We sell working drones from a catalogue to utilities, survey firms and small delivery operators. They ask for a heavy-lift quadcopter cargo drone that travels in an ordinary van.

1. Carry 10 kg in a closed, weatherproof hold that takes a parcel of 360 x 220 x 200 mm.
2. Weigh 23 kg ready to fly, without payload.
3. Run at 51.8 V nominal, to suit our customers' chargers. Hover fully loaded on no more than 4,650 W, for 20 minutes, with 15% of the charge left.
4. Land under control after losing any one motor in loaded hover. The structure must take 155 N of lift at each corner.
5. Ready to fly, fit a 2.1 m square, rotors included. Stowed, fit 850 x 600 x 650 mm; the rotor blades may be off.
6. Apart from fitting blades, one person sets it up without tools. The motors must not start while anything opened for flight is unlocked.
7. Energy is renewed in the field by hand, with the flight electronics still running.
8. IP55, from -20 to +50 °C.
9. Touch down fully loaded on hard, level ground at 0.5 m/s.
10. Sense obstacles ahead, behind, to both sides, above and below, by day and night. Satellite and radio antennas need a clear view past the hull.
11. We expect to sell 300 a year. Works cost should stay under 12,000 euros, with tooling spread over four years.

We machine, weld, fold sheet and assemble in house. Regular suppliers do castings, forgings, stampings, plastic and rubber moulding, extrusion, tube work, printing, composite lay-up, circuit boards and finishing.

The designer's answer:

**Ten kilograms with one motor out**

The target is 33 kg at take-off. My mass estimate for an airframe at this cost comes out at 26.4 kg empty, so I size for 36.4 kg, or 357 N. Each corner then lifts 89 N in hover, and the 155 N structural case is 1.7 times that.

Four single rotors are the lightest layout, but a quadcopter that loses one cannot hold itself level. Eight rotors side by side would survive. At 816 mm diameter, though, with 34 mm between tips, they need a ring about 2.2 m across at the motors and about 3 m over the tips. The limit is 2.1 m. I therefore put two counter-turning rotors on each of four arms, 140 mm apart. The motors stand on a 1,018 mm square, so the tips, with the motors' 7° lean, span about 1,845 mm. The lower rotor works in the upper one's wake, and I accept that loss.

Four discs of 0.523 m² need at least 357^1.5 / √(2 x 1.225 x 2.09) = 3.0 kW. The 4,650 W allowed leaves 64% for the combined efficiency of blades, motors and drives, which is demanding. Electronics take perhaps 70 W, so each motor gets about 570 W. At 2,700 rpm and 80% efficiency that is 1.6 N m, inside the motor's rated 1.9. With its partner dead, one rotor has its arm's whole share of 89 N to lift, at least 745 W of air power. The motor's peak of 3.5 N m at 3,600 rpm gives 1.3 kW, which is power enough for a landing but not for flying on. Lift grows with the square of speed, though, so 44.6 N at 2,700 rpm becomes 79 N. Air undisturbed by the partner adds some, but 89 N isn't shown.

The motors are bought as stators and magnet rings. Each turns its rotor directly on two 12 x 24 x 6 sealed bearings. An aluminium bell that warms by 80 K grows 0.02 mm away from a 24 mm steel ring, which would loosen a press fit, so the outer rings are bonded in.

Moulded carbon blades would be lighter. At 16 per aircraft, or 4,800 a year, lay-up breaks the cost aim, so the blades are injection moulded in PPS-GF40, one mould for each hand. A blade of about 77 g, with its centre of mass some 175 mm out, pulls 1.9 kN at 3,600 rpm. On an 8 x 5 mm bush that is 47 MPa, of the 140 it may carry. The blade's own eye still needs its fatigue worked out.

**Arms that pass each other**

Arms that unplug would mean handling power connectors at every site, and arms that fold down would reach the ground. Mine swing nearly level through 120°, the front pair aft and the rear pair forward. The rear arms sit 71 mm lower, and their hinges lean 3.7° so that their motors dip under the front arms. Beyond 120° the antenna pods would meet the landing gear.

Each arm is a bought carbon tube, 35 x 32 mm, bonded and riveted into aluminium ends. The rear arm is the worse one: 155 N acts 454 mm from the inner rivets, or 70 N m. With the rivet holes taken out, the tube's section modulus is about 1,070 mm³, so it sees 66 MPa.

The hinge roots and knuckles are milled from 7075. A sprung latch drops over a 7° wedge on the knuckle, which pulls the joint shut and does not slip back. Two set screws in the latch take up tolerance and wear. A sprung safety bolt then shoots into the catch, where a Hall switch sees the magnet in its nose. All four switches must report before the motors start.

The leads run inside the arms, with loose turns in the tube to feed the fold. Their power and signal plugs pass the 21 mm bores, so a rear arm comes off without opening the hull. A front arm's two antenna leads have no plug there and must first be freed under the upper shell. Each arm's two drive boards sit under covers on the sides of a milled housing next to the motors, in the rotors' air.

**A spine that is also the battery bay**

A stressed carbon hull would save weight, but 300 a year of hand lay-up does not fit the price. The spine is instead a hat section folded from 2 mm aluminium, with a deck plate across it. Milled bulkheads carry the arms; the rear one reaches forward under the tray's walls, so that the floor is spared the arms' moment.

The hull is then only a cover, in three PC-ABS mouldings of 2.5 mm wall. Vacuum forming needs cheaper tools, but it cannot form the thick camera bosses. Small inner parts such as the arm boots and nose frame are printed in nylon, since 300 a year would not repay their moulds.

Two 51.8 V, 22 Ah packs slide in from the tail. Each has a quarter-turn lock on the post between them. Turning one lock frees its own pack and swings the plate over the other, so the two never come free together, and the one that stays in powers the electronics. A pack held only by the other's plate is not locked for flight, so each plate carries a magnet that a Hall switch in its own pack must see. Both packs must report this before the motors start. As either pack fits either side, each has two such switches.

**The box, the gear and the sensors**

The box hangs between the legs: an ASA sheet sleeve bent hot, with moulded ends. One mould makes both the fixed end and the lid. Its mouth passes about 254 x 230 mm, and there is 404 mm behind the mouth ring. Two bent aluminium hoops straddle it and carry carbon legs and skids.

Six radars look forward, aft, left, right, up and down. Five camera pairs cover all of these but up. Satellite antennas stand on masts above the front rotors, and radio antennas hang in pods below them.

**Order of work**

The tray gets its bulkheads, boards and deck first, then the landing gear and flanks. The finished arms are plugged in and pinned, the upper shell closes the hull, and the box, the packs and their locks go on last. For service, the upper shell comes off with six screws. The front caps and pods unscrew for a blade change.

**Check against the brief**

1. *Payload and parcel:* the parcel size is met. The 10 kg lift is to be tested, and how the box holds that load at touchdown has to be worked out.
2. *Mass:* missed. The estimate is 26.4 kg, just under 15% over, because aluminium and filled plastics do work that moulded carbon could do. If the 25 minutes hold, smaller packs can save part of the 3.4 kg, though aged or cold cells need some of the five spare minutes. Will the buyer accept the rest, or pay for a carbon hull with radar-clear windows, once its saving is worked out?
3. *Power and time:* the voltage is met. The 4,650 W is to be tested. If it holds, 2 x 51.8 x 22 x 0.85 / 4,650 gives 25 minutes.
4. *Motor loss and lift:* the landing is to be tested, once a lone rotor's lift at 3,600 rpm is worked out. If that is under 89 N, the two neighbouring arms must lift more, or its speed limit or pitch must rise. 155 N puts 66 MPa on the tube, and about three times that at the edges of its rivet holes. The maker's strength for the lay-up must be set against this, and the whole joint needs a proof load.
5. *Size:* met, at about 1,845 mm square in flight and 749 x 533 x 570 mm stowed. With blades left on, they trail about 0.3 m past each end.
6. *Set-up and interlock:* set-up is met, by finger latches. The interlock is met for the arms, by four sensors, and for the battery locks, by the switches in the packs. It is missed for the lid lock, which has a magnet but no switch. It needs one, and the motors must wait for all seven locks. When locked, the magnet faces the lid, 7 mm beside the keeper, so a switch in the keeper needs a second magnet in the plate. The places of both have to be worked out, and so has the switch's lead, which must enter the hull through a seal and unplug when the box comes off.
7. *Energy change:* met, one pack at a time.
8. *Weather:* to be tested. It rests on boots, lapped seams, screens, gaskets and coated boards. Heater foil warms the packs in the cold, but how hot cells, drives and computer get at +50 °C has to be worked out. The cargo lid has a lip but no gasket. It needs one, and its squeeze has to be worked out as far as the lower left corner, since the only lock is at the right edge.
9. *Touchdown:* missed. I estimate 3.6 kN on the front hoop at 0.5 m/s. Each leg stands 105 mm outside the saddle, and the 22 x 1.5 mm tube yields at about 128 N m, or 2.4 kN a hoop. Counting no help from the cross tube, that allows about 0.33 m/s. Rigid gear saves mass and parts. Twice the wall would also make the hoop 1.6 times as stiff, and so allow only about 0.42 m/s. The gear needs sprung feet instead, whose travel and stiffness have to be worked out.
10. *Sensing:* all six directions are covered, by night through the radars. Range and antenna view are to be tested.
11. *Cost:* not costed. Moulded blades, the folded spine, the shared box mould and printed small parts all serve it. Parts, labour and a share of the tools, spread over 1,200 aircraft, must be added up against the 12,000 euros before release.

Two more weak spots remain. A hard flare may lift a lower blade tip by an estimated 40 mm of the 46 to its arm, so that needs a test. A strike could bring the aircraft down, so the flight board must limit how hard the aircraft flares. The limit, not set yet, is what the test shows safe with a gust on top, and the longer stop must still fit the range at which obstacles are seen. The box also hangs only 23 mm above the ground, and the cross tubes 8 mm, which rules out rough grass.

**A lid without a switch, hoops that bend**

The model that follows has neither the lid's switch and gasket nor the sprung feet yet. The switch, the feet, the tests and the sums still owed hold up its release. The gasket must be in before the weather test, and the mass waits for the buyer's answer.

design.py (build123d, millimetres) builds the pieces and their assembly, and ends with product, the parts list, where each made piece names the folder of its shop programs. Its other words: bodies: what moves as one, the first standing still; joins: how the copies of a body hold; joints: a tree, each at 0 in the pose drawn; stops: copies that meet at the end of a range; followers: pushed along until they touch; springs: their two ends; cables: drawn only; order: each copy with the way it comes from, and how far; show: about six seconds of the product at work; carries: the load of its use; yearly: how many are made in a year; spec: the ratings, loads, sizes and flows of such a product; drives: what moves each axis; tools: tool points with their payload; balances: it walks, flies, swims or balances; tolerances: datums, sizes and fits that matter, by piece. Part 1 of 5:

FILE: design.py
"""The nose points to -y, the aircraft's left is +x and the skids stand on z = 0."""

import functools
import math

from build123d import *


# ---- Layout
MOTOR_XY = 509  # the arm ends stand on a square
ARM_SWEEP = 35.5  # from the x axis
MOTOR_ROLL = 7  # each motor pair leans about its arm
FRONT_Z, REAR_Z = 460, 389
FRONT_REACH, REAR_REACH = 447, 487  # hinge face to rotor axis
REAR_TILT = 3.7  # the rear hinges lean, so that their motors dip under the front arms
FOLD = 120  # further on, the pods would meet the hoops
UPPER_PHASE, FRONT_PHASE, REAR_PHASE = -22, 62, 71
TAP_DRILL = {2.5: 2.05, 3: 2.5, 4: 3.3, 5: 4.2, 6: 5}
CLEAR = {2.5: 2.9, 3: 3.4, 4: 4.5, 5: 5.5}
THREAD = {2.5: 6, 3: 7, 4: 11}  # depth of blind threads
LEAD_IN, PRESS = 0.5, 0.03
CLINCH_HOLE = 4.2  # for M3 self-clinching nuts and standoffs
FILLET = 1  # in the corners of mouldings with 2 mm walls
DOWEL_SLIP = 0.03  # an oversize reamer, in the piece that comes off its dowels

# ---- Motor, along its axis from the middle of the barrel
MOTOR_R = 43
BARREL_R, BARREL_WALL, BARREL_WEB, BARREL_H = 32.5, 1.7, 1.6, 33
BARREL_PAD, BARREL_PAD_T, NECK_W = 33, 9, 13  # the flat that takes the drive housing
PILOT_R, PILOT_H = 31, 2
BASE_TOP, BASE_FLOOR = 35, 38
CARRIER_R, CARRIER_BORE_R, STATOR_SEAT_R = 23, 21, 24.3
STACK = (42, 54)
WINDING_END = 3.5
STATOR_R, SLOTS, POLES = 39, 36, 42
MAGNET_R, YOKE_R, YOKE = 39.4, 41.6, (37, 63)
BASE_BOLT_R = 16.5
BASE_BOLTS = [(BASE_BOLT_R * math.cos(math.radians(a)), BASE_BOLT_R * math.sin(math.radians(a))) for a in range(45, 360, 90)]
BASE_VENT_D, BASE_VENTS = 6.5, [(37.5 * math.cos(math.radians(a)), 37.5 * math.sin(math.radians(a))) for a in range(15, 360, 30)]
BASE_DRAIN_D, BASE_DRAIN_DEPTH = 4, 4  # rain leaves the stator's carrier under the lower bearing, on either side that a motor leans to
BASE_DRAINS = [((0, s * STATOR_SEAT_R, BASE_FLOOR + 1), (0, -s, 0)) for s in (1, -1)]
LEAD_AT, LEAD_D, LEAD_SLEEVE_D, LEAD_SLEEVE_BORE, LEAD_SLEEVE_L = 27.3, 4.2, 4, 3.3, 7.5
LEADS = [(LEAD_AT * math.cos(math.radians(a)), LEAD_AT * math.sin(math.radians(a))) for a in (-12, 0, 12)]  # a 14 AWG wire each
SHAFT_D, SHAFT_BORE, COLLAR_D, SHAFT_FOOT = 12, 6, 15.5, 28.7
BLIND_BORE, BLIND_BORE_TOP = 8, 63.5  # a shaft without a mast is shut at its top, to keep the rain out of the barrel
BEARING_D, BEARING_W, BEARINGS, BEARING_PLAY = 24, 6, (43, 59), 0.02  # 6901-2RS; retaining compound for 150 C fills the play, and holds the outer rings in a warm bell
CLIP_GROOVE, CLIP_SLOT, CLIP_T = 11.5, 1.1, 1  # DIN 471 12 x 1
SHAFT_TOP, MAST_SHOULDER, MAST_TOP, MAST_THREAD = 67.5, 82, 92, 10  # M10 x 1
JACK_L, JACK_PIN_D, JACK_PIN_L = 10, 2.5, 5  # a push-on coaxial joint in the mast lets the antenna screw off for a blade change
BELL_UNDER, BELL_TOP, BELL_HUB_R, BELL_WAIST_R = 59, 66, 14, 10.75
BELL_VENT = [(17, 8, 3.5), (34.5, 12, 3.5), (29, 28, 12), (12, 37, 8), (2.5, 38, 3.5), (2.5, 18, 3.5)]

# ---- Rotor
PIVOT_X, PIVOT_D, PIVOT_SHOULDER, PIVOT_THREAD, PIVOT_SINK = 29, 8, 14, (6, 5), 2  # the shoulder is sunk into the bell, to spare its thread
ROOT_R, ROOT_T = 11.5, 6
ROOT_BUSH, ROOT_BUSH_L = 10, 5  # it bears the blade's pull only: 1.9 kN or 47 MPa at full speed, of the 140 that it may
WASHER_D, WASHER_T = 22, 1
HUB_SPRING_D, HUB_SPRING_L, HUB_FLOAT = 20, 0.9, 0.4  # through the floating hub plate, 310 N clamp each root between its washers, against 3.4 N m of flapping
BLADE_Z = BELL_TOP + WASHER_T + ROOT_T / 2
HUB_UNDER, HUB_TOP = BELL_TOP + 2 * WASHER_T + ROOT_T, BELL_TOP - PIVOT_SINK + PIVOT_SHOULDER - HUB_SPRING_L
HUB_L, HUB_W, HUB_BORE, POST_X, POST_D = 80, 22, 14, 14.5, 5
BLADE_SWING = 180 - math.degrees(math.asin((ROOT_R + POST_D / 2) / (PIVOT_X - POST_X)))
BLADE = [  # from the pivot: x, leading edge, trailing edge, thickness, edge land, pitch angle; as thick as the mould allows, so that a hard flare lifts the tip 40 mm of the 46 to the arm
    (14, 11, -11, 5.7, 5.2, 0), (30, 11.5, -12.5, 5.9, 5, 0), (48, 16, -20, 5.9, 3, 3), (64, 21, -27, 5.9, 1.4, 8),
    (84, 22, -29, 5.8, 0.9, 15), (120, 21, -28, 5.1, 0.9, 16), (200, 18, -24, 3.8, 0.9, 12.5), (290, 15, -19, 2.8, 0.9, 9.5),
    (355, 13, -15, 2.2, 0.9, 8), (379, 5, -14, 1.7, 0.9, 7)]

# ---- Antenna cap and pod, along the motor's axis
CAP_R, CAP_TOP_R, CAP_FOOT, CAP_TOP = 31, 28, 84, 108
POD_R, POD_END_R, POD_FOOT, POD_END, POD_PLATE_R = 34, 32, 87, 212, 45
RADOME_WALL, SEAT_HUB_R, SEAT_TOP, SPIGOT_H = 1.6, 10, 93, 3

# ---- Drive housing, along the arm from the rotor axis
TUBE_D, TUBE_BORE, SOCKET_D = 35, 32, 35.3  # 0.15 of glue all round
KNUCKLE_RIVET, HOUSING_RIVET, TUBE_RIVET_HOLE = 33, -172, 4.1  # blind rivets, above and below, set the motors' roll and back up the glue
GROMMET_BORE, GROMMET_L, NECK_GROMMET_L, SQUEEZE = 13, 8, 18, 0.12  # they seal the sleeved harness and grip it, in the bulkhead and root, the tube's far end and the neck
COIL_R, COIL_TURNS, COIL = 9, 3, (60, 250)  # its slack, from the hinge face: 65 mm, of which the fold takes 50
HOUSING = (-192, -42)
HOUSING_W, HOUSING_H, NECK_H = 21, 28, 26  # half sizes
SOCKET_END = -147
DUCT_W, DUCT, TROUGH, TROUGH_FLOOR, SCREW_FLOOR = 17, (-128, -66), (-186, -50), 20, 18
BAY_W, BAYS, TROUGH_BAYS = 19, ((-122, -103), (-92, -67)), ((-181, -103), (-92, -53))  # the walls are thinner between their screws
SIDE_POCKET, SIDE_POCKET_FLOOR = (-180, -150, 10.5, 18), 16  # under the boards
WINDOWS, WINDOW_H = ((-145, -131), (-63, -47)), 14  # for the boards' leads
NECK_BORE, FEED_BORE, HOUSING_BORE, COAX_BORE = 20, 22, 25, 8  # the leads' plugs pass all but the last
CONDUIT, CONDUIT_L, CONDUIT_BORE = -132, 70, 6  # takes the antenna leads across the duct, and shuts it off from the boards
NECK_BOLTS = [(y, z) for y in (-7.5, 7.5) for z in (-22.3, 22.3)]
NECK_DOWELS, NECK_DOWEL_D, NECK_DOWEL_L = (-14.5, 14.5), 3, 10
COVER_SCREWS = [(x, z) for x in (-187, -96, -47) for z in (-24, 24)]
COVER_THICK, COVER_THIN, COVER_RAMP, COVER_WALL, COVER_RIDGE = 14, 8, (-138, -106), 1.6, 1.5
LENS_X, LENS_L, LENS_W = -175, 40, 11
ESC_X, ESC_L, ESC_W, ESC_T, PAD_T = -117, 144, 39, 1.6, 0.5
ESC_SCREWS = [(-184, 15.5), (-126, -15.5), *[(x, s * y) for x, y in ((-98, 6), (-48.5, 16)) for s in (1, -1)]]  # four stand round the bridge
ESC_FEED_X, ESC_PHASE_X = -138, -54
COVER_FOOT = 0.8 * PAD_T  # the pad runs on under the cover's rim, as its gasket

# ---- Arm hinge: x along the arm from the joint face, +y the side to which it folds
ROOT_L, HINGE_W, HINGE_H, LUG_H = 45, 22, 23, 16  # the last three are half sizes
PIN, PIN_D, PIN_L, PIN_THREAD, BUSH_D, BUSH_L, EAR_R = (-27, 26), 8, 45, (6, 10), 10, 12, 8.5
FRICTION_D, FRICTION_T, DISCS_L = 16, 0.5, 2.9  # of the disc springs' 2.6 kN, 0.6 close the fork; the rest holds the arm with 8 N m, or 17 N at its motors
EAR_PLAY, EAR_LEAD = 0.15, 0.6  # each ear's room over its washer and that washer's glue, and its lead-in
KNUCKLE_L, KNUCKLE_STEP, SLEEVE_H, KNUCKLE_FLOOR = 47, 18, 20, 3
KNUCKLE_POCKETS, KNUCKLE_POCKET_Y, KNUCKLE_POCKET_Z = ((20, 31), (35, 55)), 13.5, 14  # they leave a rib round the sleeve's corners
ROOT_BORE, ROOT_SEAT, ROOT_CBORE, ROOT_THREAD, CABLE_WAY = 21, 31, 9.2, 12, 25
ROOT_BOLTS = [(y, z) for y in (-14, 14) for z in (-10, 10)]
ROOT_DOWELS, ROOT_DOWEL_D, ROOT_DOWEL_L = (-15.5, 15.5), 4, 12
GUIDE_R, CABLE_CHAMFER = 10, 2  # a round trough leads the harness about the pin
LATCH_PIN, LATCH_PIN_D, LATCH_PIN_L, LATCH_PIN_THREAD, LATCH_SCREW_L, LATCH_H = (-8, -26.5), 5, 45, (4, 8), 6, 17
LATCH_TAIL, LATCH_HEEL, LATCH_TOE, LATCH_TAB, LATCH_END = -32, -21, 2, 46, 72
LATCH_OUT, FINGER_Y, TAIL_Y, LATCH_INNER, LATCH_SEAT, LATCH_RELIEF = -33, -30, -25, -23, -22.15, -19.5  # the inner face leaves 1 mm for the wedge to draw
LATCH_OPEN = 12.2
CATCH, CATCH_H, CATCH_T, CATCH_R, CATCH_LEAD, WEDGE = (22, 32), 12, 8.5, 3, 0.8, 7  # the wedge draws the arm home and locks itself
POCKET_END, POCKET_H, POCKET_DEPTH, POCKET_R = CATCH[1] + 0.5, CATCH_H + 1, CATCH_T + 1, 3.5
# Two set screws bear on the wedge. They are set with the latch shut and its safety shot, and take up 0.5 mm of tolerance and wear either way
ADJUSTER_Z, ADJUSTER_D, ADJUSTER_L, ADJUSTER_TIP = 8, 5, 9.2, 1
SPRING_X, SPRING_BORE, SPRING_SEAT = -26, 8.6, -11.5
SPRING_D, SPRING_WIRE, SPRING_COILS, SPRING_L, SPRING_FREE = 8, 1.3, 7, 18, 22  # 11 N at the tab
SAFETY_Y, SAFETY_D, SAFETY_TAIL, SAFETY_BODY, SAFETY_TRAVEL = -27.3, 5, 48, 15.5, 4  # a sprung bolt in the latch shoots into the catch
SAFETY_NOSE_D, SAFETY_HOLE, SAFETY_PLUG, KNOB_X, KNOB_D, KNOB_L, KNOB_PRESS = 3, 4.2, 6, 40, 3, 12, 0.02
SAFETY_BEVEL = 2.4  # at 45 degrees: the catch's lead-in pushes the bolt back as the latch shuts
SENSOR_D, SENSOR_L, SENSOR_GAP, SENSOR_WAY = 4, 12, 0.5, (7, 2)  # a sensor in the catch sees the shot bolt; half width and depth of the groove for its lead
BOLT_MAGNET_D, BOLT_MAGNET_L, BOLT_MAGNET_HOLE, BOLT_MAGNET_FLOOR = 1, 3, 1.05, 15  # for that sensor; potted in the bolt's nose with epoxy, under the bevel
SAFETY_SPRING_D, SAFETY_WIRE, SAFETY_COILS, SAFETY_FREE = 4.5, 0.6, 14, 22
SAFETY_SPRING_L, SAFETY_THREAD = LATCH_END - SAFETY_PLUG - SAFETY_TAIL, SAFETY_PLUG + 2

# ---- Fuselage skin
WALL, SHELL_FILLET = 2.5, 1.3
DECK = [  # y; top edge x, z; shoulder x, z; foot of the side z; under edge x, z
    (-384, 27, 473, 34, 470, 463, 27, 461), (-381, 42, 480, 56, 473, 461, 44, 457.5), (-373, 55, 489, 77, 479, 459, 60, 453), (-358, 64, 500, 90, 486, 455, 71, 447),
    (-335, 69, 509, 99, 491, 450, 77, 441), (-300, 74, 518, 111, 495, 446, 84, 436), (-262, 78, 524, 121, 497, 443, 90, 431),
    (-215, 80, 529, 122, 499, 443, 90, 430), (-160, 80, 531, 111, 504, 472, 85, 455), (-100, 79, 531, 100, 508, 491, 79, 476),
    (-50, 79, 531, 98, 509, 493, 78, 479), (296, 79, 531, 98, 509, 493, 78, 479), (354, 69, 528, 89, 508, 493, 72, 479)]
CROWN, TAIL, TAIL_TAPER = 10, 354, 8
TUB = [(59, 339), (75, 352), (87, 375), (95, 430), (95.5, 503)]  # half width, z
KEEL, CHIN, CHIN_RAKE = 343, -212, 0.15  # the chin's y at z = 350, and how it leans forward
HAUNCH = [(62, 351), (98, 353.5), (120, 360), (126, 416), (88, 440)]
HAUNCH_Y = (212, 280)
RIM = [(-420, 465), (-283, 465), (-277, 485), (-190, 485), (-110, 502), (420, 502)]  # the seam under the upper shell
FRONT_MOUTH, REAR_MOUTH = (-283, -185, 435.5, 490), (165, 292, 362, 417)  # for the arm roots: y, y, z, z
SILL_EDGE = [(130, -282), (94, -279), (101, -262, 40), (103.5, -220, 30), (95.5, -202), (130, -199)]  # the front mouth's sill ends 1 mm thick, short of a feather edge
BATTERY_WINDOW, SIDE_VENT = (142, 278, 448, 484), (-124, -44, 464, 486)
LEDGE_X, BEZEL_LIP, BEZEL_BOSS, BEZEL_STANDOFF = 91, 2, 6, 6
PANEL_Z, PANEL_T = 533, 1
PANELS = {"front": (104, 98, [-92]), "middle": (96, 52, [12, 134]), "rear": (108, 100, [242])}  # width, length, places
SEAM_X, SEAM_Y = 65, (-150, 300)
STRIP_X, STRIP_W, STRIP_DEPTH, STRIPS = 66, 12, 0.6, ((-148, -68), (215, 290))  # sunk along the shoulders
BREATHER_Y, BREATHER_D, BREATHER_STEM = -12, 10, 4  # on each middle panel, away from the beacon
GATE_Y, GATE_LAND = -22, (3, 5.5, 0.5)  # the shells are gated midway, the flanks on a land under the keel: its half sizes and height
FLANK_RING, FLANK_RING_R = (-69, 389), 5.5
WELLS = [(s * x, y) for s in (1, -1) for x, y in ((40, -309), (63, -163), (63, 314))]
BEACON_Y, BEACON_D = 75, 12
EYE_D, EYE_DEPTH = 11.2, 19
EYES = [((s * x, y, z), (s * u, v, 0)) for s in (1, -1) for x, y, z, u, v in
        ((71, -380, 474, 0, -1), (95, -19, 519, 1, 0), (95, 159, 519, 1, 0), (50, 355, 517, 0, 1))]
DOWN_EYE, DOWN_EYE_HOLE = (45, -330, 443.5), 15
GRILLE_W, GRILLE_Z, INLET_Z, PILOT_Z = 60, (358, 415), (391, 405), 371
GRILLE_SCREWS = [(x, z) for x in (-52, 52) for z in (385, 410)]
GRILLE_PANEL, GRILLE_SINK, DIMPLE_X = (50, 8), 0.6, 11  # half sizes of the sunk panel round the pilot camera
INLET_PITCH, MESH_T = 34.5, 0.5
MESH_RIVETS = [(s * INLET_PITCH / 2, z) for s in (1, -1) for z in (385, 410)]
DRAINS, DRAIN_D = [(75, -364, 452), (66, 238, 349)], 3  # of the nose and of the rear hinge's well
MOUTH_PLAY, MOUTH_DRAFT = 0.3, 0.6  # round saddles and grille
OUTLET_W, OUTLETS, OUTLET_H = 50, (372, 383, 394), 6
PANE, PANE_T, MEMBRANE, MEMBRANE_T = (55.5, 15.2), 1, (27.5, 8), 0.4  # half sizes

# ---- Nose frame, hinge wells and seals
NOSE_SCREWS, NOSE_BOLTS = [(57, -290), (20, -345)], [(74, z) for z in (446, 474)]  # up through each flank, and into the front bulkhead
NOSE_PAD, NOSE_PAD_T, NOSE_RIB, NOSE_BOSS_D, NOSE_TUBE_D = (66, 79, 440, 480), 3, 2, 8, 12
BOOT_WALL, BOOT_PLAY, BOOT_EDGE = 1.2, 0.3, 0.6  # a floor that runs out on the flank ends blunt
FRONT_WELL = [(135, -284.5), (83, -284.5), (83, -240.9), (95.6, -240.9), (120.9, -205.5), (86.3, -184.5), (135, -184.5)]
REAR_WELL = [(135, 157.7), (79.7, 157.7), (79.7, 176.1), (88.3, 182.3), (61.5, 219.9), (61.5, 240), (70, 250), (70, 293), (135, 293)]
FRONT_WELL_Z, REAR_WELL_TOP = (435.2, 484.5), 433
LAP, LAP_T, LAP_SQUEEZE = 4, 1.2, 0.2  # rubber strips lap the shells' seams from inside
TAPE_W, TAPE_T, TAPE_AT, SILL_SEAL_Y = 8, 5, 470, 345  # sponge strips shut the bay over and under each pack, and the gap behind the tray
SOCKET_SEAL_T, SOCKET_GAP = 3, 2  # it stays squeezed with the pack anywhere between its stop and its lock

# ---- Frame
SHEET, BEND_R = 2, 2
TRAY_W, TRAY_FLANGE, TRAY_Z, DECK_Z = 80, 92, 415, 502
TRAY_Y, TRAY_STEP, FLANGE_END, TAIL_STEP = (-206, 346), (-175, 436), 298, 496
DECK_PLAN = [(52, -322, 8), (TRAY_FLANGE, -200, 20), (TRAY_FLANGE, FLANGE_END, 20), (TRAY_W, TAIL - WALL - 1, 4)]
DECK_SCREWS = [(s * 87, y) for s in (1, -1) for y in (-165, -50, 70, 180, 288)]
STANDOFFS, STANDOFF_H = [(s * 62, -237.7) for s in (1, -1)], 20
BLOCK_T, BEAM_T, BULKHEAD_H, LUG_X, LUG_END = 17, 7, 22, 68, -150
SIDE_BOLTS = [(y, FRONT_Z + z) for y, z in ((-168, -15), (-168, 0), (-157, 0), (-157, 15))]
SIDE_DOWELS, SIDE_DOWEL_D = [(y, FRONT_Z + z) for y, z in ((-168, 15), (-157, -15))], 6  # they take the front arms' pitching moment
BEAM_WINDOWS = [(s * 46, FRONT_Z) for s in (1, -1)]
HORN_T, HORN_Y, HORN_Z = 8, (88, 168), 386  # the rear bulkhead reaches forward under each wall of the tray
HORN_BOLTS = [(y, z) for y in (96, 164) for z in (393.5, 407.5)]
HORN_HOLES, HORN_HOLE_D = [(y, 400.5) for y in (112, 130, 148)], 14
GUSSET_T, GUSSET_STUDS = 2.5, [(y, 427) for y in (60, 112, 164, 210)]  # and a gusset ties it to that wall
HOOPS = (-186, 214)
FLANK_SCREW_Y, FLANK_SCREW_Z = 8, 360  # into the front saddle
FLANK_SCREWS = [HOOPS[0] + FLANK_SCREW_Y]
SADDLE_W, SADDLE_L, SADDLE_TOP, CLAMP_W, CLAMP_GAP = 60, 20, 368, 42, 0.3
GEAR_BOLTS = [(x, y) for x in (-25, 25) for y in (-15, 15)]
REAR_BOLTS = [(s * 62, 202) for s in (1, -1)]
FAN_Z, FAN_PITCH, FAN_BORE, FAN_T = 391.5, 32, 38, 10
FAN_SCREWS = [(s * FAN_PITCH / 2, FAN_Z + s * FAN_PITCH / 2) for s in (1, -1)]
BRIDGE_Y, BRIDGE_FOOT, BRIDGE_FOOT_T = (-183, -175), 32, 2  # over the fan frame: it takes 3.6 kN of landing load past the floor, into the bulkhead and the walls
BRIDGE_END_Z, BRIDGE_SCREW = 424, (sum(BRIDGE_Y) / 2, 430.5)
RAIL, RAIL_Y, RAIL_SCREWS = 10, (-120, 324), (-20, 110, 270)
STOP_L, STOP_SCREWS = 64, (-20, 20)
FLOOR_GROMMETS, FLOOR_GROMMET_D = [(s * 52, -160) for s in (1, -1)], 30
POST_Y, POST_SCREW_Y, LOCK_Z = (336.6, 356.6), 341, (472, 447)  # a turned lock frees its own pack and doubles the other's, so only one comes out at a time
LOCK_HUB, LOCK_REACH, LOCK_T, LOCK_THREAD, LOCK_TURN = 5, 20, 5, 7, 90
LOCK_D, LOCK_SHOULDER, LOCK_SCREW_THREAD, WAVE_GAP = 5, 12, (4, 5), 0.7
LOCK_SINK = LOCK_SHOULDER - LOCK_T - WAVE_GAP
LOCK_STOP_AT, LOCK_STOP_D, LOCK_STOP_L, LOCK_SLOT = 15, 3, 10, 3.6
DETENT_AT, DETENT_D, PLUNGER_L, BALL_D, BALL_OUT = 10, 2.4, 12, 3, 0.6
LOCK_MAGNET, LOCK_MAGNET_D, LOCK_MAGNET_L, LOCK_MAGNET_HOLE, LOCK_MAGNET_FLOOR = (12.8, 3), 2, 3, 2.05, 3.2  # 24 mT at the switch in the pack, 3 mm off

# ---- Electronics
POWER_T, POWER_W, POWER_Z = 2, 77, (420, 500)
POWER_SCREWS = [(x, FRONT_Z + z) for x in (-73, 73) for z in (-7, 7)]
POWER_PLUGS = {"flight": (-8, 32), "hub": (9, 32), "front radar": (-41, -33), "fan": (-19, -34), "computer": (28, -33), "lower radar": (-29, -33),
               "left radar": (59, -18), "right radar": (-59, -18)}
FEED_COLUMNS, FEED_Y = {"front": (47, 58), "rear": (25, 36)}, 29.5
FEEDS = [s * x for columns in FEED_COLUMNS.values() for s in (1, -1) for x in columns]
FEED_PITCH, FEED_HOLE = 6.5, 2.6  # the drives' leads are soldered into the boards, and end in plugs that pass the arm's bores
FEED_PLUG, SIGNAL_PLUG, PHASE_PLUG = (15.5, 8.1, 24, 2.5), (10.6, 7.2, 26, 1), (14.5, 13.5, 26, 4.5)  # XT60, JWPF and MT60, mated: width, height, length, cut corner
PLUG_DEPTH, FEED_PLUG_Y, SIGNAL_PLUG_Z, PHASE_PLUG_Y = 43, 5, 14, 20  # the first two kinds lie behind the bulkhead, the last in the barrel
POLE_X, POLE_HOLE, PLUG_H = 10, 4, 6
LOOM_PADS = (16.5, 13)  # on the power board, for the drives' own CAN pair and their eight PWM lines
FC_PLUGS = {"power": (0, -1), "receiver": (-16, -1), "radio": (16, -1), "hub": (0, 1), "beacon": (16, 1)}  # x, and front or rear edge; the drives' socket is on the left edge
FC_Y, FC_L, FC_W, FC_T, FC_STANDOFF = -90, 76, 64, 1.6, 4
FC_SCREWS = [(x, y) for x in (-33, 33) for y in (-27, 27)]
DAMPERS, DAMPER_H, DAMPER_D, DAMPER_HOLE = [(x, y) for x in (-33, 33) for y in (-47, 47)], 8, 11, 5  # 80 g on four of 0.4 N/mm swing at 23 Hz, and pass a fourteenth of the blades' 90 Hz
SLED, SLED_T, SLED_VENT = (42, 53), 1.5, 1  # half sizes; the barometer breathes through the vent
HOOD, HOOD_RIM, HOOD_Z, HOOD_WALL, HOOD_FOAM = (42, 39), 3, (10, 12.7), 1.2, 12  # over the sled's underside; the leads pass slits in the foam
MODULE_PITCH = 24
RADIO_Y, GNSS_Y, HUB_Y, COMPUTER_Y = -203, -272, 20, -82  # the receiver's compass stands ahead of the drives' leads
COMPUTER_SCREWS = [(x, y) for x in (-MODULE_PITCH, MODULE_PITCH) for y in (-36, 36)]
COMPUTER_T, SINK_W, SINK_L, SINK_H, SINK_FINS = 12, 46, 64, 22, 7

# ---- Battery
PACK_W, PACK_H, PACK_WALL, PACK_X, PACK_Z = 72, 84.4, 1.5, 41.5, 459.3
PACK_NOSE, PACK_CASE, PACK_END, PACK_SPIGOT = -131, (8, 463), 487, 8
NOSE_WALL, NOSE_TAPER = 3, 3.5  # it finds the bay from so far off
CELLS, CELLS_W, FOAM_T = (17.5, 454.5), 66, 3  # the foam over and under the pouches takes their swelling
GRIP_POCKET, GRIP_L, GRIP_W, GRIP_T, GRIP_RIVETS = (23, 27), 68, 10, 3, (-29, 29)
BUTTON_Y, BUTTON_T = -33, 0.8
LOCK_SENSORS = [(s * (LOCK_MAGNET[0] - PACK_X), PACK_Z - z + s * LOCK_MAGNET[1]) for s, z in zip((1, -1), LOCK_Z)]  # one for each side of the bay, as either pack fits either side
LOCK_SENSOR_T = 1.6
STOP_Y = PACK_NOSE - RAIL / 2

# ---- Landing gear and cargo box
SKID_X, SKID_Z, SKID_Y, GEAR_D, GEAR_BORE, CROSS_D = 165, 14, (-272, 296), 20, 17, 12
GEAR_SEAT = GEAR_D + 0.2  # room for the tube's tolerance and the glue
HOOP_D, HOOP_WALL, HOOP_FOOT, HOOP_KNEE, HOOP_Z = 22, 1.5, 240, 290, 337
HOOP_R = 40  # as tight as the tube bends
LEG = (26, 270)
TEE_D, TEE_L, TEE_UP, TEE_REACH, TEE_CROSS_D, TEE_FLOOR, TEE_FILLET = 25, 42, 34, 44, 18, 12, 1.2
FOOT_R, FOOT_L, FOOT_END = 14, 36, 6
BOX_R, BOX_Z, BOX_Y, BOX_WALL, BOX_BEND = 150, 173, (-184, 238), 2, 18
BOX_CUT = (37, 18)  # upper and lower corners
BOX_RIM, BOX_BULGE, BOX_FACE, BOX_FACE_CUT, BOX_LIP = 12, 28, 110, 52, 3
BOX_SCREWS = [(x, 15) for x in (-35, 35)]
BACKING_L, BACKING_W, BACKING_T = 120, 19, 2  # under the roof, it hangs the box from the front screws
JOIST, JOIST_WALL, JOIST_L, JOIST_Y = 10, 1, 248, (-83, 18, 119)  # they carry the load on the floor
RIVET_HOLE = 3.2
LID_HINGES, LID_LEAF, LID_KNUCKLE_R, LID_RIVETS, LID_OPEN = (-85, 85), 1, 2.1, [(x, 7.5) for x in (-13, 13)], 77  # torque hinges 40 x 25
KEEPER_Z, KEEPER_X, KEEPER_T, KEEPER_SPAN, KEEPER_SCREWS = 110, -156, 12, (-8, 22), [(231, z) for z in (-2, 16)]
STRIKER_X, STRIKER_SPAN = (-149, -137), (-4, 18)  # gives the lock a square face on the lid's slope
RING_T, RING_Y, RING_FLANGES, RING_PLAY = 1.5, (220, 234.6), (104, 120), 0.15  # a ring frames the mouth and hangs it from the rear screws; half lengths above and below
RING_WINDOW = [(127, -123, 10), (138, -112, 10), (138, 100, 10), (108, 130, 10)]  # its sill stops a sliding parcel short of the lid


# ---------------------------------------------------------------- Shapes that recur

def rounded(points):
    """A closed wire through corners (u, v) or (u, v, radius)."""
    spots, corners = [Vector(p[0], p[1]) for p in points], []
    for k, p in enumerate(points):
        here = spots[k]
        back, on = (spots[k - 1] - here).normalized(), (spots[(k + 1) % len(spots)] - here).normalized()
        half = math.radians(back.get_angle(on)) / 2
        if len(p) < 3 or not p[2]:
            corners.append([here])
            continue
        run, rise = p[2] / math.tan(half), p[2] / math.sin(half) - p[2]
        corners.append([here + back * run, here + (back + on).normalized() * rise, here + on * run])
    edges = []
    for corner, following in zip(corners, corners[1:] + corners[:1]):
        if len(corner) == 3:
            edges.append(Edge.make_three_point_arc(*corner))
        if (corner[-1] - following[0]).length > 1e-6:
            edges.append(Edge.make_line(corner[-1], following[0]))
    return Wire(edges)


def inset(points, by):
    """The same corners, moved inward."""
    spots = [Vector(p[0], p[1]) for p in points]
    turn = math.copysign(1, sum(a.cross(b).Z for a, b in zip(spots, spots[1:] + spots[:1])))
    moved = []
    for k, p in enumerate(points):
        a, b = (spots[k] - spots[k - 1]).normalized(), (spots[(k + 1) % len(spots)] - spots[k]).normalized()
        spot = spots[k] + Vector(-a.Y - b.Y, a.X + b.X) * (turn * by / (1 + a.dot(b)))
        radius = max(p[2] - by * math.copysign(1, turn * a.cross(b).Z), 0.4) if len(p) > 2 and p[2] else 0
        moved.append((spot.X, spot.Y, radius))
    return moved


def both(half):
    """Corners for u >= 0, completed by their mirror image."""
    return [*half, *[(-p[0], *p[1:]) for p in reversed(half) if p[0]]]


def oblong(u0, u1, v0, v1, radius=0):
    return [(u0, v0, radius), (u1, v0, radius), (u1, v1, radius), (u0, v1, radius)]


def octagon(half, cut, lower_cut, radius):
    return both([(half - lower_cut, -half, radius), (half, lower_cut - half, radius), (half, half - cut, radius), (half - cut, half, radius)])


def prism(plane, points, depth):
    return Solid.extrude(plane * Face(rounded(points)), plane.z_dir * depth)


def layered(plane, layers):
    """A ruled solid through (height, corners) over the plane."""
    return Solid.make_loft([plane.offset(h) * rounded(points) for h, points in layers], ruled=True)


def tapered(plane, points, start, end, by):
    return layered(plane, [(start, points), (end, inset(points, by))])


def spun(points):
    """Corners (r, z), revolved about z."""
    return Solid.revolve(Plane.XZ * Face(rounded(points)), 360, Axis.Z)


def rod(start, end, d, end_d=None):
    start, end = Vector(start), Vector(end)
    plane, length = Plane(start, z_dir=end - start), (end - start).length
    return Solid.make_cone(d / 2, end_d / 2, length, plane) if end_d else Solid.make_cylinder(d / 2, length, plane)


def block(x0, x1, y0, y1, z0, z1):
    return Solid.make_box(x1 - x0, y1 - y0, z1 - z0, Plane((x0, y0, z0)))


def drilled(at, into, d, depth, point=None):
    """A blind hole with the drill's cone, of that diameter."""
    point = point or d
    return Plane(at, z_dir=into).location * spun([(0, 0), (d / 2, 0), (d / 2, depth), (0, depth + 0.18 * point)])


def lead_in(at, into, d, size=LEAD_IN):
    return rod(at, Vector(at) + Vector(into) * size, d + 2 * size, d)


def tapped(at, into, d, depth):
    """A blind thread, drilled three pitches deeper."""
    core = TAP_DRILL[d]
    floor = depth + 3 * (d - core)
    return Plane(at, z_dir=into).location * spun([(0, 0), (d / 2, 0), (d / 2, depth), (core / 2, depth), (core / 2, floor), (0, floor + 0.18 * core)])


def creases(shape):
    """The edges at which its faces meet at an angle."""
    normals = {}
    for face in shape.faces():
        for edge in face.edges():
            normals.setdefault(edge, []).append(face.normal_at(edge @ 0.5))
    return ShapeList(edge for edge, pair in normals.items() if pair[0].get_angle(pair[-1]) > 30)


def at_level(edges, z):
    return edges.filter_by_position(Axis.Z, z - 0.01, z + 0.01)


def rows_between(rows, steps):
    """More rows, on curves that pass through the given ones without overshoot; steps: how many to each span."""
    rates = [[(v - u) / (b[0] - a[0]) for u, v in zip(a, b)] for a, b in zip(rows, rows[1:])]
    slopes = [rates[0], *([2 * p * q / (p + q) if p * q > 0 else 0 for p, q in zip(a, b)] for a, b in zip(rates, rates[1:])), rates[-1]]
    fine = []
    for k, count in enumerate(steps):
        h = rows[k + 1][0] - rows[k][0]
        for t in (i / count for i in range(count)):
            fine.append([(1 + 2 * t) * (1 - t) ** 2 * a + t * (1 - t) ** 2 * h * p + t * t * (3 - 2 * t) * b + t * t * (t - 1) * h * q
                         for a, b, p, q in zip(rows[k], rows[k + 1], slopes[k], slopes[k + 1])])
    return [*fine, list(rows[-1])]


def facing(at, out):
    """The place of a screw or lens whose head looks along out."""
    return Plane(at, z_dir=out).location


UP, DOWN, LEFT, RIGHT, AFT, FORE = (0, 0, 1), (0, 0, -1), (1, 0, 0), (-1, 0, 0), (0, 1, 0), (0, -1, 0)
FLIP = Rot(180, 0, 0)


# ---------------------------------------------------------------- Fuselage skin

def inside_radius(wall):
    """Of the shells' inside corners, and of the strips that lie in them."""
    return SHELL_FILLET + WALL - wall


def deck_section(row, wall=0.0, slope=0.0, lean=0.0):
    y, xb, zb, xc, zc, zd, xe, ze = row
    size, steep = min((zb - ze) / 50, 1), math.atan(slope)
    corners = both([(0, ze - 3 * size, 0.15 * xe * xe / size), (xe, ze, 8 * size), (xc + 0.03 * (zc - zd), zd, 6 * size), (xc, zc, 9 * size), (xb, zb, 14 * size),
                    (0, zb + CROWN * size, 0.6 * xb * xb / CROWN / size)])
    return Pos(0, y + wall * math.sin(steep), zd) * Rot(90 + lean, 0, 0) * Pos(0, -zd) * rounded(inset(corners, wall * math.cos(steep)))


@functools.cache
def deck_body(wall):
    """Nose, shoulders and back; with a wall, the room in them."""
    rows = rows_between(DECK[:-2], (1, 1, 1, 1, 2, 2, 2, 3, 3, 2))
    slopes = [9, *((b[2] - a[2]) / (b[0] - a[0]) for a, b in zip(rows, rows[2:])), 0]
    nose = [deck_section(row, wall, slope, -2 * (k == 0)) for k, (row, slope) in enumerate(zip(rows, slopes))]
    back = [nose[-1], deck_section(DECK[-2], wall), deck_section((TAIL - wall, *DECK[-1][1:]), wall, lean=2)]
    tail = Solid.make_loft(back[1:], ruled=True)
    if wall:
        tail = tail.fillet(inside_radius(wall), tail.faces().sort_by(Axis.Y)[-1].edges())
    parts = [Solid.make_loft(nose), Solid.extrude(Face(back[0]), (0, DECK[-2][0] - DECK[-3][0], 0)), tail]
    return parts[0].fuse(*parts[1:], glue=True).solid()


def chin_y(z):
    return CHIN - CHIN_RAKE * (z - 350)


def tub_body(wall):
    """The waisted lower hull, from the chin to the tail."""
    layers = []
    for w, z, _ in inset(both(TUB), wall)[:len(TUB)]:
        w, nose, tail = w + wall, chin_y(z), TAIL - 3
        plan = both([(0, nose - 1.5), (w - 22, nose, 14), (w, nose + 24, 14), (w, DECK[-2][0] - 2, 60), (w - TAIL_TAPER, tail - 1.5, 6), (0, tail)])
        layers.append((z, inset(plan, wall)))
    belly = prism(Plane.XZ.offset(-400), inset(both([(0, KEEL), (140, KEEL + 13), (140, 600)]), wall), 800)
    with BuildPart() as tub:
        add(layered(Plane.XY, layers))
        add(belly, mode=Mode.INTERSECT)
        if wall:
            fillet(tub.edges(Select.NEW), inside_radius(wall))
    return tub.part.solid()


def haunch_body(wall):
    """The flare over and under the rear hinges."""
    (y0, y1), layers = HAUNCH_Y, []
    for w, z, _ in inset(both(HAUNCH), wall)[:len(HAUNCH)]:
        w += wall
        layers.append((z, inset(both([(w - 46, y0 - 104), (w, y0, 12), (w, y1, 12), (w - 46, y1 + 62)]), wall)))
    return layered(Plane.XY, layers)


@functools.cache
def skin(wall=0.0):
    return deck_body(wall).fuse(tub_body(wall), haunch_body(wall)).solid()


def below_rim():
    return prism(Plane.YZ.offset(-300), [*RIM, (RIM[-1][0], 200), (RIM[0][0], 200)], 600)


def panel_plan(kind, y=0):
    width, length, _ = PANELS[kind]
    return oblong(-width / 2, width / 2, y - length / 2, y + length / 2, 6)


def eye_bore(at, out, beyond=1):
    return rod(Vector(at) + Vector(out) * beyond, Vector(at) - Vector(out) * EYE_DEPTH, EYE_D + 0.04 * beyond, EYE_D - 0.1)


def shoulder_strip(side, span):
    _, edge, height = DECK[-2][:3]
    slope = Plane((side * STRIP_X, 0, height + CROWN * (1 - STRIP_X / edge)), (edge, 0, -side * CROWN), (side * CROWN, 0, edge))
    return tapered(slope, inset(oblong(-STRIP_W / 2, STRIP_W / 2, *span, 2), 0.3), -STRIP_DEPTH, 1, -0.8)


@functools.cache
def upper_outside():
    with BuildPart() as outside:
        add(deck_body(0))
        add([rod(Vector(at) - Vector(out) * 17, at, 21, 16.5) for at, out in EYES])
        add([tapered(Plane.XY, inset(panel_plan(kind, y), -0.3), PANEL_Z, PANEL_Z + 6, -6) for kind in PANELS for y in PANELS[kind][2]], mode=Mode.SUBTRACT)
        add([prism(Plane.XZ.offset(-SEAM_Y[1]), both([(0.5, 532.6), (1.3, 536)]), SEAM_Y[1] - SEAM_Y[0]).translate((s * SEAM_X, 0, 0)) for s in (1, -1)], mode=Mode.SUBTRACT)
        add([shoulder_strip(s, span) for s in (1, -1) for span in STRIPS], mode=Mode.SUBTRACT)
        add([rod((x, y, DECK_Z + SHEET + WALL), (x, y, 540), 6.8, 8) for x, y in WELLS], mode=Mode.SUBTRACT)
    return outside.part


@functools.cache
def upper_room():
    with BuildPart() as room:
        add(deck_body(WALL))
        add([tapered(Plane.XY, inset(panel_plan(kind, y), -1.5), PANEL_Z - WALL, PANEL_Z + 6, -8.5) for kind in PANELS for y in PANELS[kind][2]], mode=Mode.SUBTRACT)
        fillet(room.edges(Select.NEW), SHELL_FILLET)
        add([rod((x, y, DECK_Z + SHEET), (x, y, 540), 10.4, 11.6) for x, y in WELLS], mode=Mode.SUBTRACT)
        fillet(room.edges(Select.NEW), SHELL_FILLET)
    return room.part


MIDDLE_PANELS = [Pos(0, y, PANEL_Z) * Rot(0, 0, turn) for y, turn in zip(PANELS["middle"][2], (0, 180))]


def upper_holes():
    return [*[rod((x, y, DECK_Z), (x, y, DECK_Z + 6), CLEAR[3]) for x, y in WELLS], rod((0, BEACON_Y, 530), (0, BEACON_Y, 541), BEACON_D + 0.3, BEACON_D + 0.1),
            *[rod(spot(place, 0, BREATHER_Y, -WALL - 0.5), spot(place, 0, BREATHER_Y, 0.5), BREATHER_STEM + 1) for place in MIDDLE_PANELS]]


def make_upper_shell():
    with BuildPart() as shell:
        add(upper_outside())
        add(below_rim(), mode=Mode.SUBTRACT)
        add(upper_room(), mode=Mode.SUBTRACT)
        add([*upper_holes(), *[eye_bore(*eye) for eye in EYES]], mode=Mode.SUBTRACT)
    return shell.part


def flank_ring():
    (y, z), ((w0, z0), (w1, z1)), r = FLANK_RING, TUB[2:4], FLANK_RING_R
    return facing((w0 + (w1 - w0) * (z - z0) / (z1 - z0), y, z), (z1 - z0, 0, w0 - w1)) * spun([(r - 0.9, 0.3), (r - 0.3, -0.4), (r + 0.3, -0.4), (r + 0.9, 0.3)])


def sill_relief():
    sill = FRONT_MOUTH[2]
    return prism(Plane.XY.offset(sill - 3), SILL_EDGE, 10) & prism(Plane.XZ, [(90, sill - 4), (131, sill - 4), (131, sill + 4), (90, sill + 0.6)], 300)


@functools.cache
def flank_outside():
    x, y, height = GATE_LAND
    with BuildPart() as outside:
        add(skin())
        add(block(-x, x, GATE_Y - y, GATE_Y + y, KEEL - height, KEEL + 1))
        add([tapered(Plane.YZ, inset(oblong(*w, 5), -BEZEL_LIP - 0.5), LEDGE_X, LEDGE_X + 18, -9) for w in (BATTERY_WINDOW, SIDE_VENT)], mode=Mode.SUBTRACT)
        add([rod((SADDLE_W + WALL, y, FLANK_SCREW_Z), (130, y, FLANK_SCREW_Z), 6.4, 7.8) for y in FLANK_SCREWS], mode=Mode.SUBTRACT)
        add([flank_ring(), sill_relief()], mode=Mode.SUBTRACT)
    return outside.part


@functools.cache
def flank_room():
    ledges = [tapered(Plane.YZ, inset(oblong(*w, 5), -BEZEL_LIP - 2), LEDGE_X - WALL, LEDGE_X + 30, -16.2) for w in (BATTERY_WINDOW, SIDE_VENT)]
    with BuildPart() as room:
        add(tub_body(WALL))
        add(ledges, mode=Mode.SUBTRACT)
        fillet(room.edges(Select.NEW), SHELL_FILLET)
        add([deck_body(WALL).cut(*ledges), haunch_body(WALL)])
        add([rod((SADDLE_W, y, FLANK_SCREW_Z), (128, y, FLANK_SCREW_Z), 10, 11.5) for y in FLANK_SCREWS], mode=Mode.SUBTRACT)
        fillet(room.edges(Select.NEW), SHELL_FILLET)
    return room.part


def flank_openings():
    """Screw holes, windows, the mouths for arm roots, saddles, grille and batteries, and the air outlet."""
    gap = MOUTH_PLAY + MOUTH_DRAFT
    return [*[rod((SADDLE_W - 1, y, FLANK_SCREW_Z), (SADDLE_W + 4, y, FLANK_SCREW_Z), CLEAR[3]) for y in FLANK_SCREWS],
            *[prism(Plane.YZ.offset(LEDGE_X - 4), inset(oblong(*w, 5), -0.25), 5) for w in (BATTERY_WINDOW, SIDE_VENT)],
            tapered(Plane.YZ, oblong(*FRONT_MOUTH, 2), 84, 130, 0.8), tapered(Plane.YZ, oblong(*REAR_MOUTH, 2), 74, 130, 0.9),
            *[tapered(Plane.YZ, oblong(y - SADDLE_L - gap, y + SADDLE_L + gap, 330, 355), -1, SADDLE_W + MOUTH_PLAY, MOUTH_DRAFT) for y in HOOPS],
            tapered(Plane.YZ, oblong(-240, -208, GRILLE_Z[0] - gap, GRILLE_Z[1] + gap), -1, GRILLE_W + MOUTH_PLAY, MOUTH_DRAFT),
            tapered(Plane.YZ, oblong(340, 370, TRAY_Z - 0.5, 510), -1, TRAY_W - 1.5, 1.3),
            *[tapered(Plane.YZ, oblong(340, 370, z, z + OUTLET_H), -1, OUTLET_W, 0.8) for z in OUTLETS]]

@functools.cache
def under_nose(x, y):
    """The place of a screw's head on the nose's underside."""
    return facing(*deck_body(0).find_intersection_points(Axis((x, y, 400), UP))[0])


def flank_drillings():
    """Start, end and diameter: the ports for the rear hinge's pin and its screw, the nose's screw holes, the downward camera's hole and the drains."""
    pin = ARMS[2].pin
    return [(spot(pin, z=56), spot(pin, z=HINGE_H), 14), (spot(pin, z=-42), spot(pin, z=-HINGE_H), 14),
            *[(spot(under_nose(*at), z=2), spot(under_nose(*at), z=-2 * WALL), CLEAR[3]) for at in NOSE_SCREWS],
            *[((x, y, z - 10), (x, y, z + 7), d) for (x, y, z), d in ((DOWN_EYE, DOWN_EYE_HOLE), *[(at, DRAIN_D) for at in DRAINS])]]


@functools.cache
def make_left_flank():
    with BuildPart() as flank:
        add(flank_outside())
        add(below_rim() & block(0, 200, -500, 500, 200, 600), mode=Mode.INTERSECT)
        add(flank_room(), mode=Mode.SUBTRACT)
        add([*flank_openings(), *[rod(*drilling) for drilling in flank_drillings()]], mode=Mode.SUBTRACT)
    return flank.part


def other_hand(piece):
    with BuildPart() as twin:
        add(piece.mirror(Plane.YZ))
    return twin.part


def make_right_flank():
    return other_hand(make_left_flank())


def panel(kind):
    """A radio-clear plate over a radar or receiver."""
    with BuildPart() as plate:
        extrude(Face(rounded(panel_plan(kind))), PANEL_T, UP)
    return plate.part


def make_front_panel():
    return panel("front")


def make_middle_panel():
    return plate(panel_plan("middle"), PANEL_T, [(0, BREATHER_Y, BREATHER_STEM + 0.1)])


def make_rear_panel():
    return panel("rear")


BEZEL_DEPTH = LEDGE_X - TRAY_W


def bezel_sizes(window):
    """Half length."""
    length, height = (window[1] - window[0]) / 2, (window[3] - window[2]) / 2
    return length, height, length - 8


def bezel(window, openings):
    """A dark funnel that clamps the flank to the tray; its floor lies on z = 0."""
    length, height, screw_x = bezel_sizes(window)
    plan = oblong(-length, length, -height, height, 5)
    with BuildPart() as funnel:
        add(tapered(Plane.XY, plan, BEZEL_DEPTH, 0, 0.8))
        add(prism(Plane.XY.offset(BEZEL_DEPTH), inset(plan, -BEZEL_LIP), 1.4))
        add(tapered(Plane.XY, inset(plan, 1.4), BEZEL_DEPTH + 1.4, 2, 1), mode=Mode.SUBTRACT)
        add([prism(Plane.XY, opening, 3) for opening in openings], mode=Mode.SUBTRACT)
        for x in (-screw_x, screw_x):
            add(rod((x, 0, 0), (x, 0, BEZEL_BOSS), 8))
            add([rod((x, 0, 0), (x, 0, BEZEL_STANDOFF - SHEET + 0.3), CLINCH_HOLE + 0.6), rod((x, 0, 0), (x, 0, BEZEL_BOSS), CLEAR[3])], mode=Mode.SUBTRACT)
    return funnel.part


WINDOW_OPENING = [oblong(-53, 53, -13, 13, 3)]
VENT_OPENINGS = [oblong(x - 2, x + 2, -6, 6, 1.5) for x in range(-24, 25, 8)]
PANE_PLAN, MEMBRANE_PLAN = [oblong(-x, x, -y, y, r) for (x, y), r in ((PANE, 3), (MEMBRANE, 1))]


def make_window_bezel():
    return bezel(BATTERY_WINDOW, WINDOW_OPENING)


def make_window_pane():
    return plate(PANE_PLAN, PANE_T)


def make_side_vent():
    with BuildPart() as vent:
        add(bezel(SIDE_VENT, VENT_OPENINGS))
        add(prism(Plane.XY, inset(MEMBRANE_PLAN, -0.3), MEMBRANE_T), mode=Mode.SUBTRACT)
    return vent.part


FRAME_FRONT = HOOPS[0] - SADDLE_L
GRILLE_SEAT = FRAME_FRONT - 8
CHIN_OUT = Vector(0, -1, -CHIN_RAKE).normalized()
MESH_GRIP = 3


def on_grille(x, z, out=0):
    """A point so far out from the grille's back."""
    return Vector(x, chin_y(z) - 1.5 + WALL, z) + CHIN_OUT * out


MESH = Plane(on_grille(0, sum(INLET_Z) / 2), LEFT, CHIN_OUT)


def make_inlet_mesh():
    rivets = [MESH.to_local_coords(on_grille(x, z)) for x, z in MESH_RIVETS]
    return plate(both([(23, -17, 2), (23, -8.3), (54, -8.3, 1), (54, 7.8, 1), (23, 7.8), (23, 16, 2)]), MESH_T, [(p.X, p.Y, 2.1) for p in rivets])


def make_chin_grille():
    (z0, z1), (low, high) = GRILLE_Z, INLET_Z
    face = lambda z, out=0: (chin_y(z) - 1.5 - out, z)
    face_plane, (half, height) = Plane((0, *face(PILOT_Z)), LEFT, CHIN_OUT), GRILLE_PANEL
    with BuildPart() as grille:
        add(prism(Plane.YZ.offset(-GRILLE_W), [face(z0), face(z1), face(z1, -WALL), face(z0, -WALL)], 2 * GRILLE_W))
        add(prism(Plane.YZ.offset(-57), [face(low - 10, -1), face(low - 9, 1.5), face(low - 1.5, 1.5), face(low, -1)], 114))
        add(prism(face_plane, oblong(-half, half, -height, height, 2), -GRILLE_SINK), mode=Mode.SUBTRACT)
        add([face_plane.location * rod((x, 0, 0), (x, 0, -2 * GRILLE_SINK), 5, 3) for x in (-DIMPLE_X, DIMPLE_X)], mode=Mode.SUBTRACT)
        add([rod((x, FRAME_FRONT, z), (x, face(z, -1)[0], z), 8) for x, z in GRILLE_SCREWS])
        add([prism(Plane.XZ.offset(200), oblong(x - 16, x + 16, low, high, 1), 40) for x in (-INLET_PITCH, 0, INLET_PITCH)], mode=Mode.SUBTRACT)
        add([rod(on_grille(x, z, start), on_grille(x, z, 6), d) for x, z in MESH_RIVETS for start, d in ((-1, 2.2), (MESH_GRIP - MESH_T, 4.2))], mode=Mode.SUBTRACT)
        add([rod((x, FRAME_FRONT, z), (x, -240, z), CLEAR[2.5]) for x, z in GRILLE_SCREWS], mode=Mode.SUBTRACT)
        add([rod((x, GRILLE_SEAT, z), (x, -240, z), 5.2) for x, z in GRILLE_SCREWS], mode=Mode.SUBTRACT)
        add(rod((0, -200, PILOT_Z), (0, -240, PILOT_Z), 8.2), mode=Mode.SUBTRACT)
    return grille.part


def make_nose_frame():
    """One rigid bracket for both downward cameras; it is bolted to the front bulkhead, and holds the flanks' noses."""
    (x, y, z), front, (x0, x1, z0, z1) = DOWN_EYE, front_bulkhead_plan()[0][1], NOSE_PAD
    top, seats = z + EYE_DEPTH + 1, [under_nose(*at) for at in NOSE_SCREWS]

    def rib(start, heights, end_heights):
        run = Vector(x, y) - Vector(start)
        side = Plane(start, run, run.cross(Vector(UP))).offset(-NOSE_RIB / 2)
        return prism(side, [(0, heights[0]), (run.length, end_heights[0]), (run.length, end_heights[1]), (0, heights[1])], NOSE_RIB)

    with BuildPart() as frame:
        add(block(x0, x1, front - NOSE_PAD_T, front, z0, z1))
        add([rib((x0 + NOSE_RIB, front - 1), (z0, z1), (z + 1, top - 2)), rib(spot(seats[1], z=-9)[:2], (z + 3, z + 9), (z + 3, top - 3))])
        add([rod((x, y, z - 8), (x, y, top), DOWN_EYE_HOLE), rod((x, y, z - 8), (x, y, z + 1.5), DOWN_EYE_HOLE + 5), rod((0, y, top - 9), (x, y, top - 9), NOSE_TUBE_D)])
        add([rod(spot(seat), spot(seat, z=-13), NOSE_BOSS_D) for seat in seats])
        add(deck_body(WALL), mode=Mode.INTERSECT)
        add(Pos(x, y, z) * spun([(0, -9), (DOWN_EYE_HOLE / 2, -9), (DOWN_EYE_HOLE / 2, -1.5), (EYE_D / 2, 0), (EYE_D / 2, 25), (0, 25)]), mode=Mode.SUBTRACT)
        add([rod((0, y, top - 9), (x, y, top - 9), NOSE_TUBE_D - 2 * BOOT_WALL), *[rod(spot(seat), spot(seat, z=-WALL - 5.5), INSERT_HOLE) for seat in seats]], mode=Mode.SUBTRACT)
        add([rod((u, front, v), (u, front - NOSE_PAD_T, v), CLEAR[3]) for u, v in NOSE_BOLTS], mode=Mode.SUBTRACT)
        mirror(about=Plane.YZ)
    return frame.part


def lap_strip(zone):
    """A strip on the inside of the skin."""
    with BuildPart() as strip:
        add(skin(WALL - LAP_SQUEEZE) & zone)
        add(skin(WALL - LAP_SQUEEZE + LAP_T), mode=Mode.SUBTRACT)
    return strip.part


@functools.cache
def make_rim_seal():
    """It runs all round the upper shell, and steps up over each front boot."""
    (nose, low), _, _, (y, middle), (bend, high), (tail, _) = RIM
    start, end, ceiling = FRONT_WELL[0][1] + 0.5, FRONT_WELL[-1][1], FRONT_WELL_Z[1] - 0.5
    band = [(nose, low - LAP), (start, low - LAP), (start, ceiling), (end, ceiling), (end, middle + 1 - LAP), (bend, high - LAP), (tail, high - LAP),
            (tail, high + LAP), (bend, high + LAP), (y, middle + LAP), (start - 6, middle + LAP), (start - 6, low + 3), (nose, low + 3)]
    return lap_strip(prism(Plane.YZ.offset(-200), band, 400).cut(block(-TRAY_W, TRAY_W, 340, tail, 400, high + 0.1)))


OUTLET_MESH_Z = (OUTLETS[0] - LAP, TRAY_Z - TAPE_T)
KEEL_SEALS = {"Chin seal": (-400, FRAME_FRONT - 4, GRILLE_Z[1] + 1, RIM[0][1] - LAP), "Belly seal": (HOOPS[0] + SADDLE_L + 1, HOOPS[1] - SADDLE_L - 1, 330, 360),
              "Tail seal": (HOOPS[1] + SADDLE_L + 1, TAIL, 330, OUTLET_MESH_Z[0])}


def make_keel_seal(name):
    return lap_strip(block(-LAP, LAP, *KEEL_SEALS[name]))


@functools.cache
def make_left_front_boot():
    """With the bulkhead's end, it walls the well round the hinge root off from the hull."""
    (z0, z1), w, plan = FRONT_WELL_Z, BOOT_WALL, front_bulkhead_plan()
    (x1, y0), (x0, _) = FRONT_WELL[:2]
    with BuildPart() as boot:
        add(skin(WALL) & block(x0 - w, x1, y0 - w, FRONT_WELL[-1][1] + w, z0 - w, z1 + w))
        add(prism(Plane.XY.offset(z0), FRONT_WELL, z1 - z0), mode=Mode.SUBTRACT)
        add(prism(Plane.XY.offset(FRONT_Z - BULKHEAD_H - BOOT_PLAY), inset([*plan[:3], plan[3][:2], (0, plan[3][1])], -BOOT_PLAY), 2 * (BULKHEAD_H + BOOT_PLAY)), mode=Mode.SUBTRACT)
        add(make_rim_seal(), mode=Mode.SUBTRACT)
        floor = extrude(section(section_by=Plane.XY.offset(z0 - BOOT_EDGE), mode=Mode.PRIVATE), BOOT_EDGE, UP, mode=Mode.PRIVATE)
        add(prism(Plane.XY.offset(z0 - BOOT_EDGE), FRONT_WELL, BOOT_EDGE) - floor, mode=Mode.SUBTRACT)
    return boot.part


@functools.cache
def make_left_rear_boot():
    """With the bulkhead's end and the tray's corner, it walls the well round the hinge root off from the hull; the flank is its floor."""
    w, play, foot = BOOT_WALL, BOOT_PLAY, KEEL - 3
    with BuildPart() as bulkhead:
        add(prism(Plane.XY.offset(SADDLE_TOP - play), inset([p[:2] for p in rear_bulkhead_plan()], -play), TRAY_Z - SADDLE_TOP + 2 * play))
        add(prism(Plane.YZ, inset(UNDER_HORN, play), TRAY_W + 1), mode=Mode.SUBTRACT)
    with BuildPart() as boot:
        add(skin(WALL) & prism(Plane.XY.offset(foot), inset(REAR_WELL, -w), REAR_WELL_TOP + w - foot))
        add(prism(Plane.XY.offset(foot), REAR_WELL, REAR_WELL_TOP - foot), mode=Mode.SUBTRACT)
        add(bulkhead.part, mode=Mode.SUBTRACT)
        add(prism(Plane.XZ.offset(-TRAY_Y[1]), inset([(0, TRAY_Z), (TRAY_W, TRAY_Z, BEND_R + SHEET), (TRAY_W, DECK_Z), (0, DECK_Z)], -play), TRAY_Y[1]), mode=Mode.SUBTRACT)
        add(prism(Plane.YZ.offset(TRAY_W - 2 * w), inset(GUSSET_PLAN, -play), 2 * w + GUSSET_T + play), mode=Mode.SUBTRACT)
    return boot.part


def make_right_front_boot():
    return other_hand(make_left_front_boot())


def make_right_rear_boot():
    return other_hand(make_left_rear_boot())


# ---------------------------------------------------------------- Arms

class Arm:
    """The frames of one arm. side: +1 left; end: -1 front; hand: +1 if it folds anticlockwise, seen from above."""

    def __init__(self, side, end):
        self.side, self.front, self.hand = side, end < 0, -side * end
        self.name = f"{'front' if self.front else 'rear'} {'left' if side > 0 else 'right'}"
        self.reach = FRONT_REACH if self.front else REAR_REACH
        heading = end * ARM_SWEEP if side > 0 else 180 - end * ARM_SWEEP
        line = Pos(side * MOTOR_XY, end * MOTOR_XY, FRONT_Z if self.front else REAR_Z) * Rot(0, 0, heading)
        self.end = line * Rot(-self.hand * MOTOR_ROLL, 0, 0)
        self.upright = line * Pos(-self.reach, 0, 0) * Rot(0 if self.front else -self.hand * REAR_TILT, 0, 0)
        self.hinge = self.upright * (Rot(0, 0, 0) if self.hand > 0 else FLIP)
        self.foot = self.hinge * Pos(-ROOT_L, 0, 0)
        self.pin = self.upright * Pos(PIN[0], self.hand * PIN[1], 0)
        self.twist = -self.hand * (MOTOR_ROLL - (0 if self.front else REAR_TILT))  # of the drive housing on the knuckle
        self.phases = [self.hand * a for a in (UPPER_PHASE, FRONT_PHASE if self.front else REAR_PHASE)]


ARMS = [Arm(1, -1), Arm(-1, -1), Arm(1, 1), Arm(-1, 1)]


def spot(frame, x=0, y=0, z=0):
    return tuple((frame * Pos(x, y, z)).position)


def way(frame, x=0, y=0, z=0):
    return tuple(Vector(spot(frame, x, y, z)) - frame.position)


def ear_plan():
    """The knuckle's ears: their outer flank is the stop of the folded arm."""
    (x, y), slant = PIN, sum(PIN) - EAR_R * math.sqrt(2)
    return [(0, -HINGE_W), (0, slant, 6.5), (slant - y - EAR_R, y + EAR_R, EAR_R), (x + 12, y + EAR_R, 6), (8, HINGE_W, 10), (KNUCKLE_STEP, HINGE_W), (KNUCKLE_STEP, -HINGE_W)]


def relief_plan():
    """The room for an ear on each side of the root; its rear wall stops the fold."""
    along, out = Vector(1, 0).rotate(Axis.Z, FOLD), Vector(0, 1).rotate(Axis.Z, FOLD)
    touch, slant = Vector(*PIN) + out * EAR_R, sum(PIN) - EAR_R * math.sqrt(2) - 0.5
    corner, far = touch + along * ((slant - touch.X - touch.Y) / (along.X + along.Y)), touch + along * 30
    return [(12, slant - 6), (0, slant - 6), (0, slant, 6.5), (corner.X, corner.Y, 8), (far.X, far.Y), (12, far.Y)]


def root_plan():
    (x, y), (u, v) = PIN, LATCH_PIN
    return [(-ROOT_L, -HINGE_W), (u - 14, -HINGE_W, 6.5), (u - 4, v - 5, 5), (0, v - 5, 5), (0, HINGE_W), (x + 13, HINGE_W, 6.5),
            (x + 5, y + 9, 8), (-ROOT_L, y + 9, 1.5)]


def harness_guide():
    """A trough with a round floor, a quarter turn about the pin."""
    floor = PIN[1] - GUIDE_R
    section = [(floor, -GUIDE_R, GUIDE_R), (60, -GUIDE_R), (60, GUIDE_R), (floor, GUIDE_R, GUIDE_R)]
    turn = Solid.revolve(Plane.XZ * Face(rounded(section)), 90, Axis.Z).rotate(Axis.Z, -90).translate((*PIN, 0))
    return turn & block(-ROOT_L, 1, 0, 40, -HINGE_H, HINGE_H)
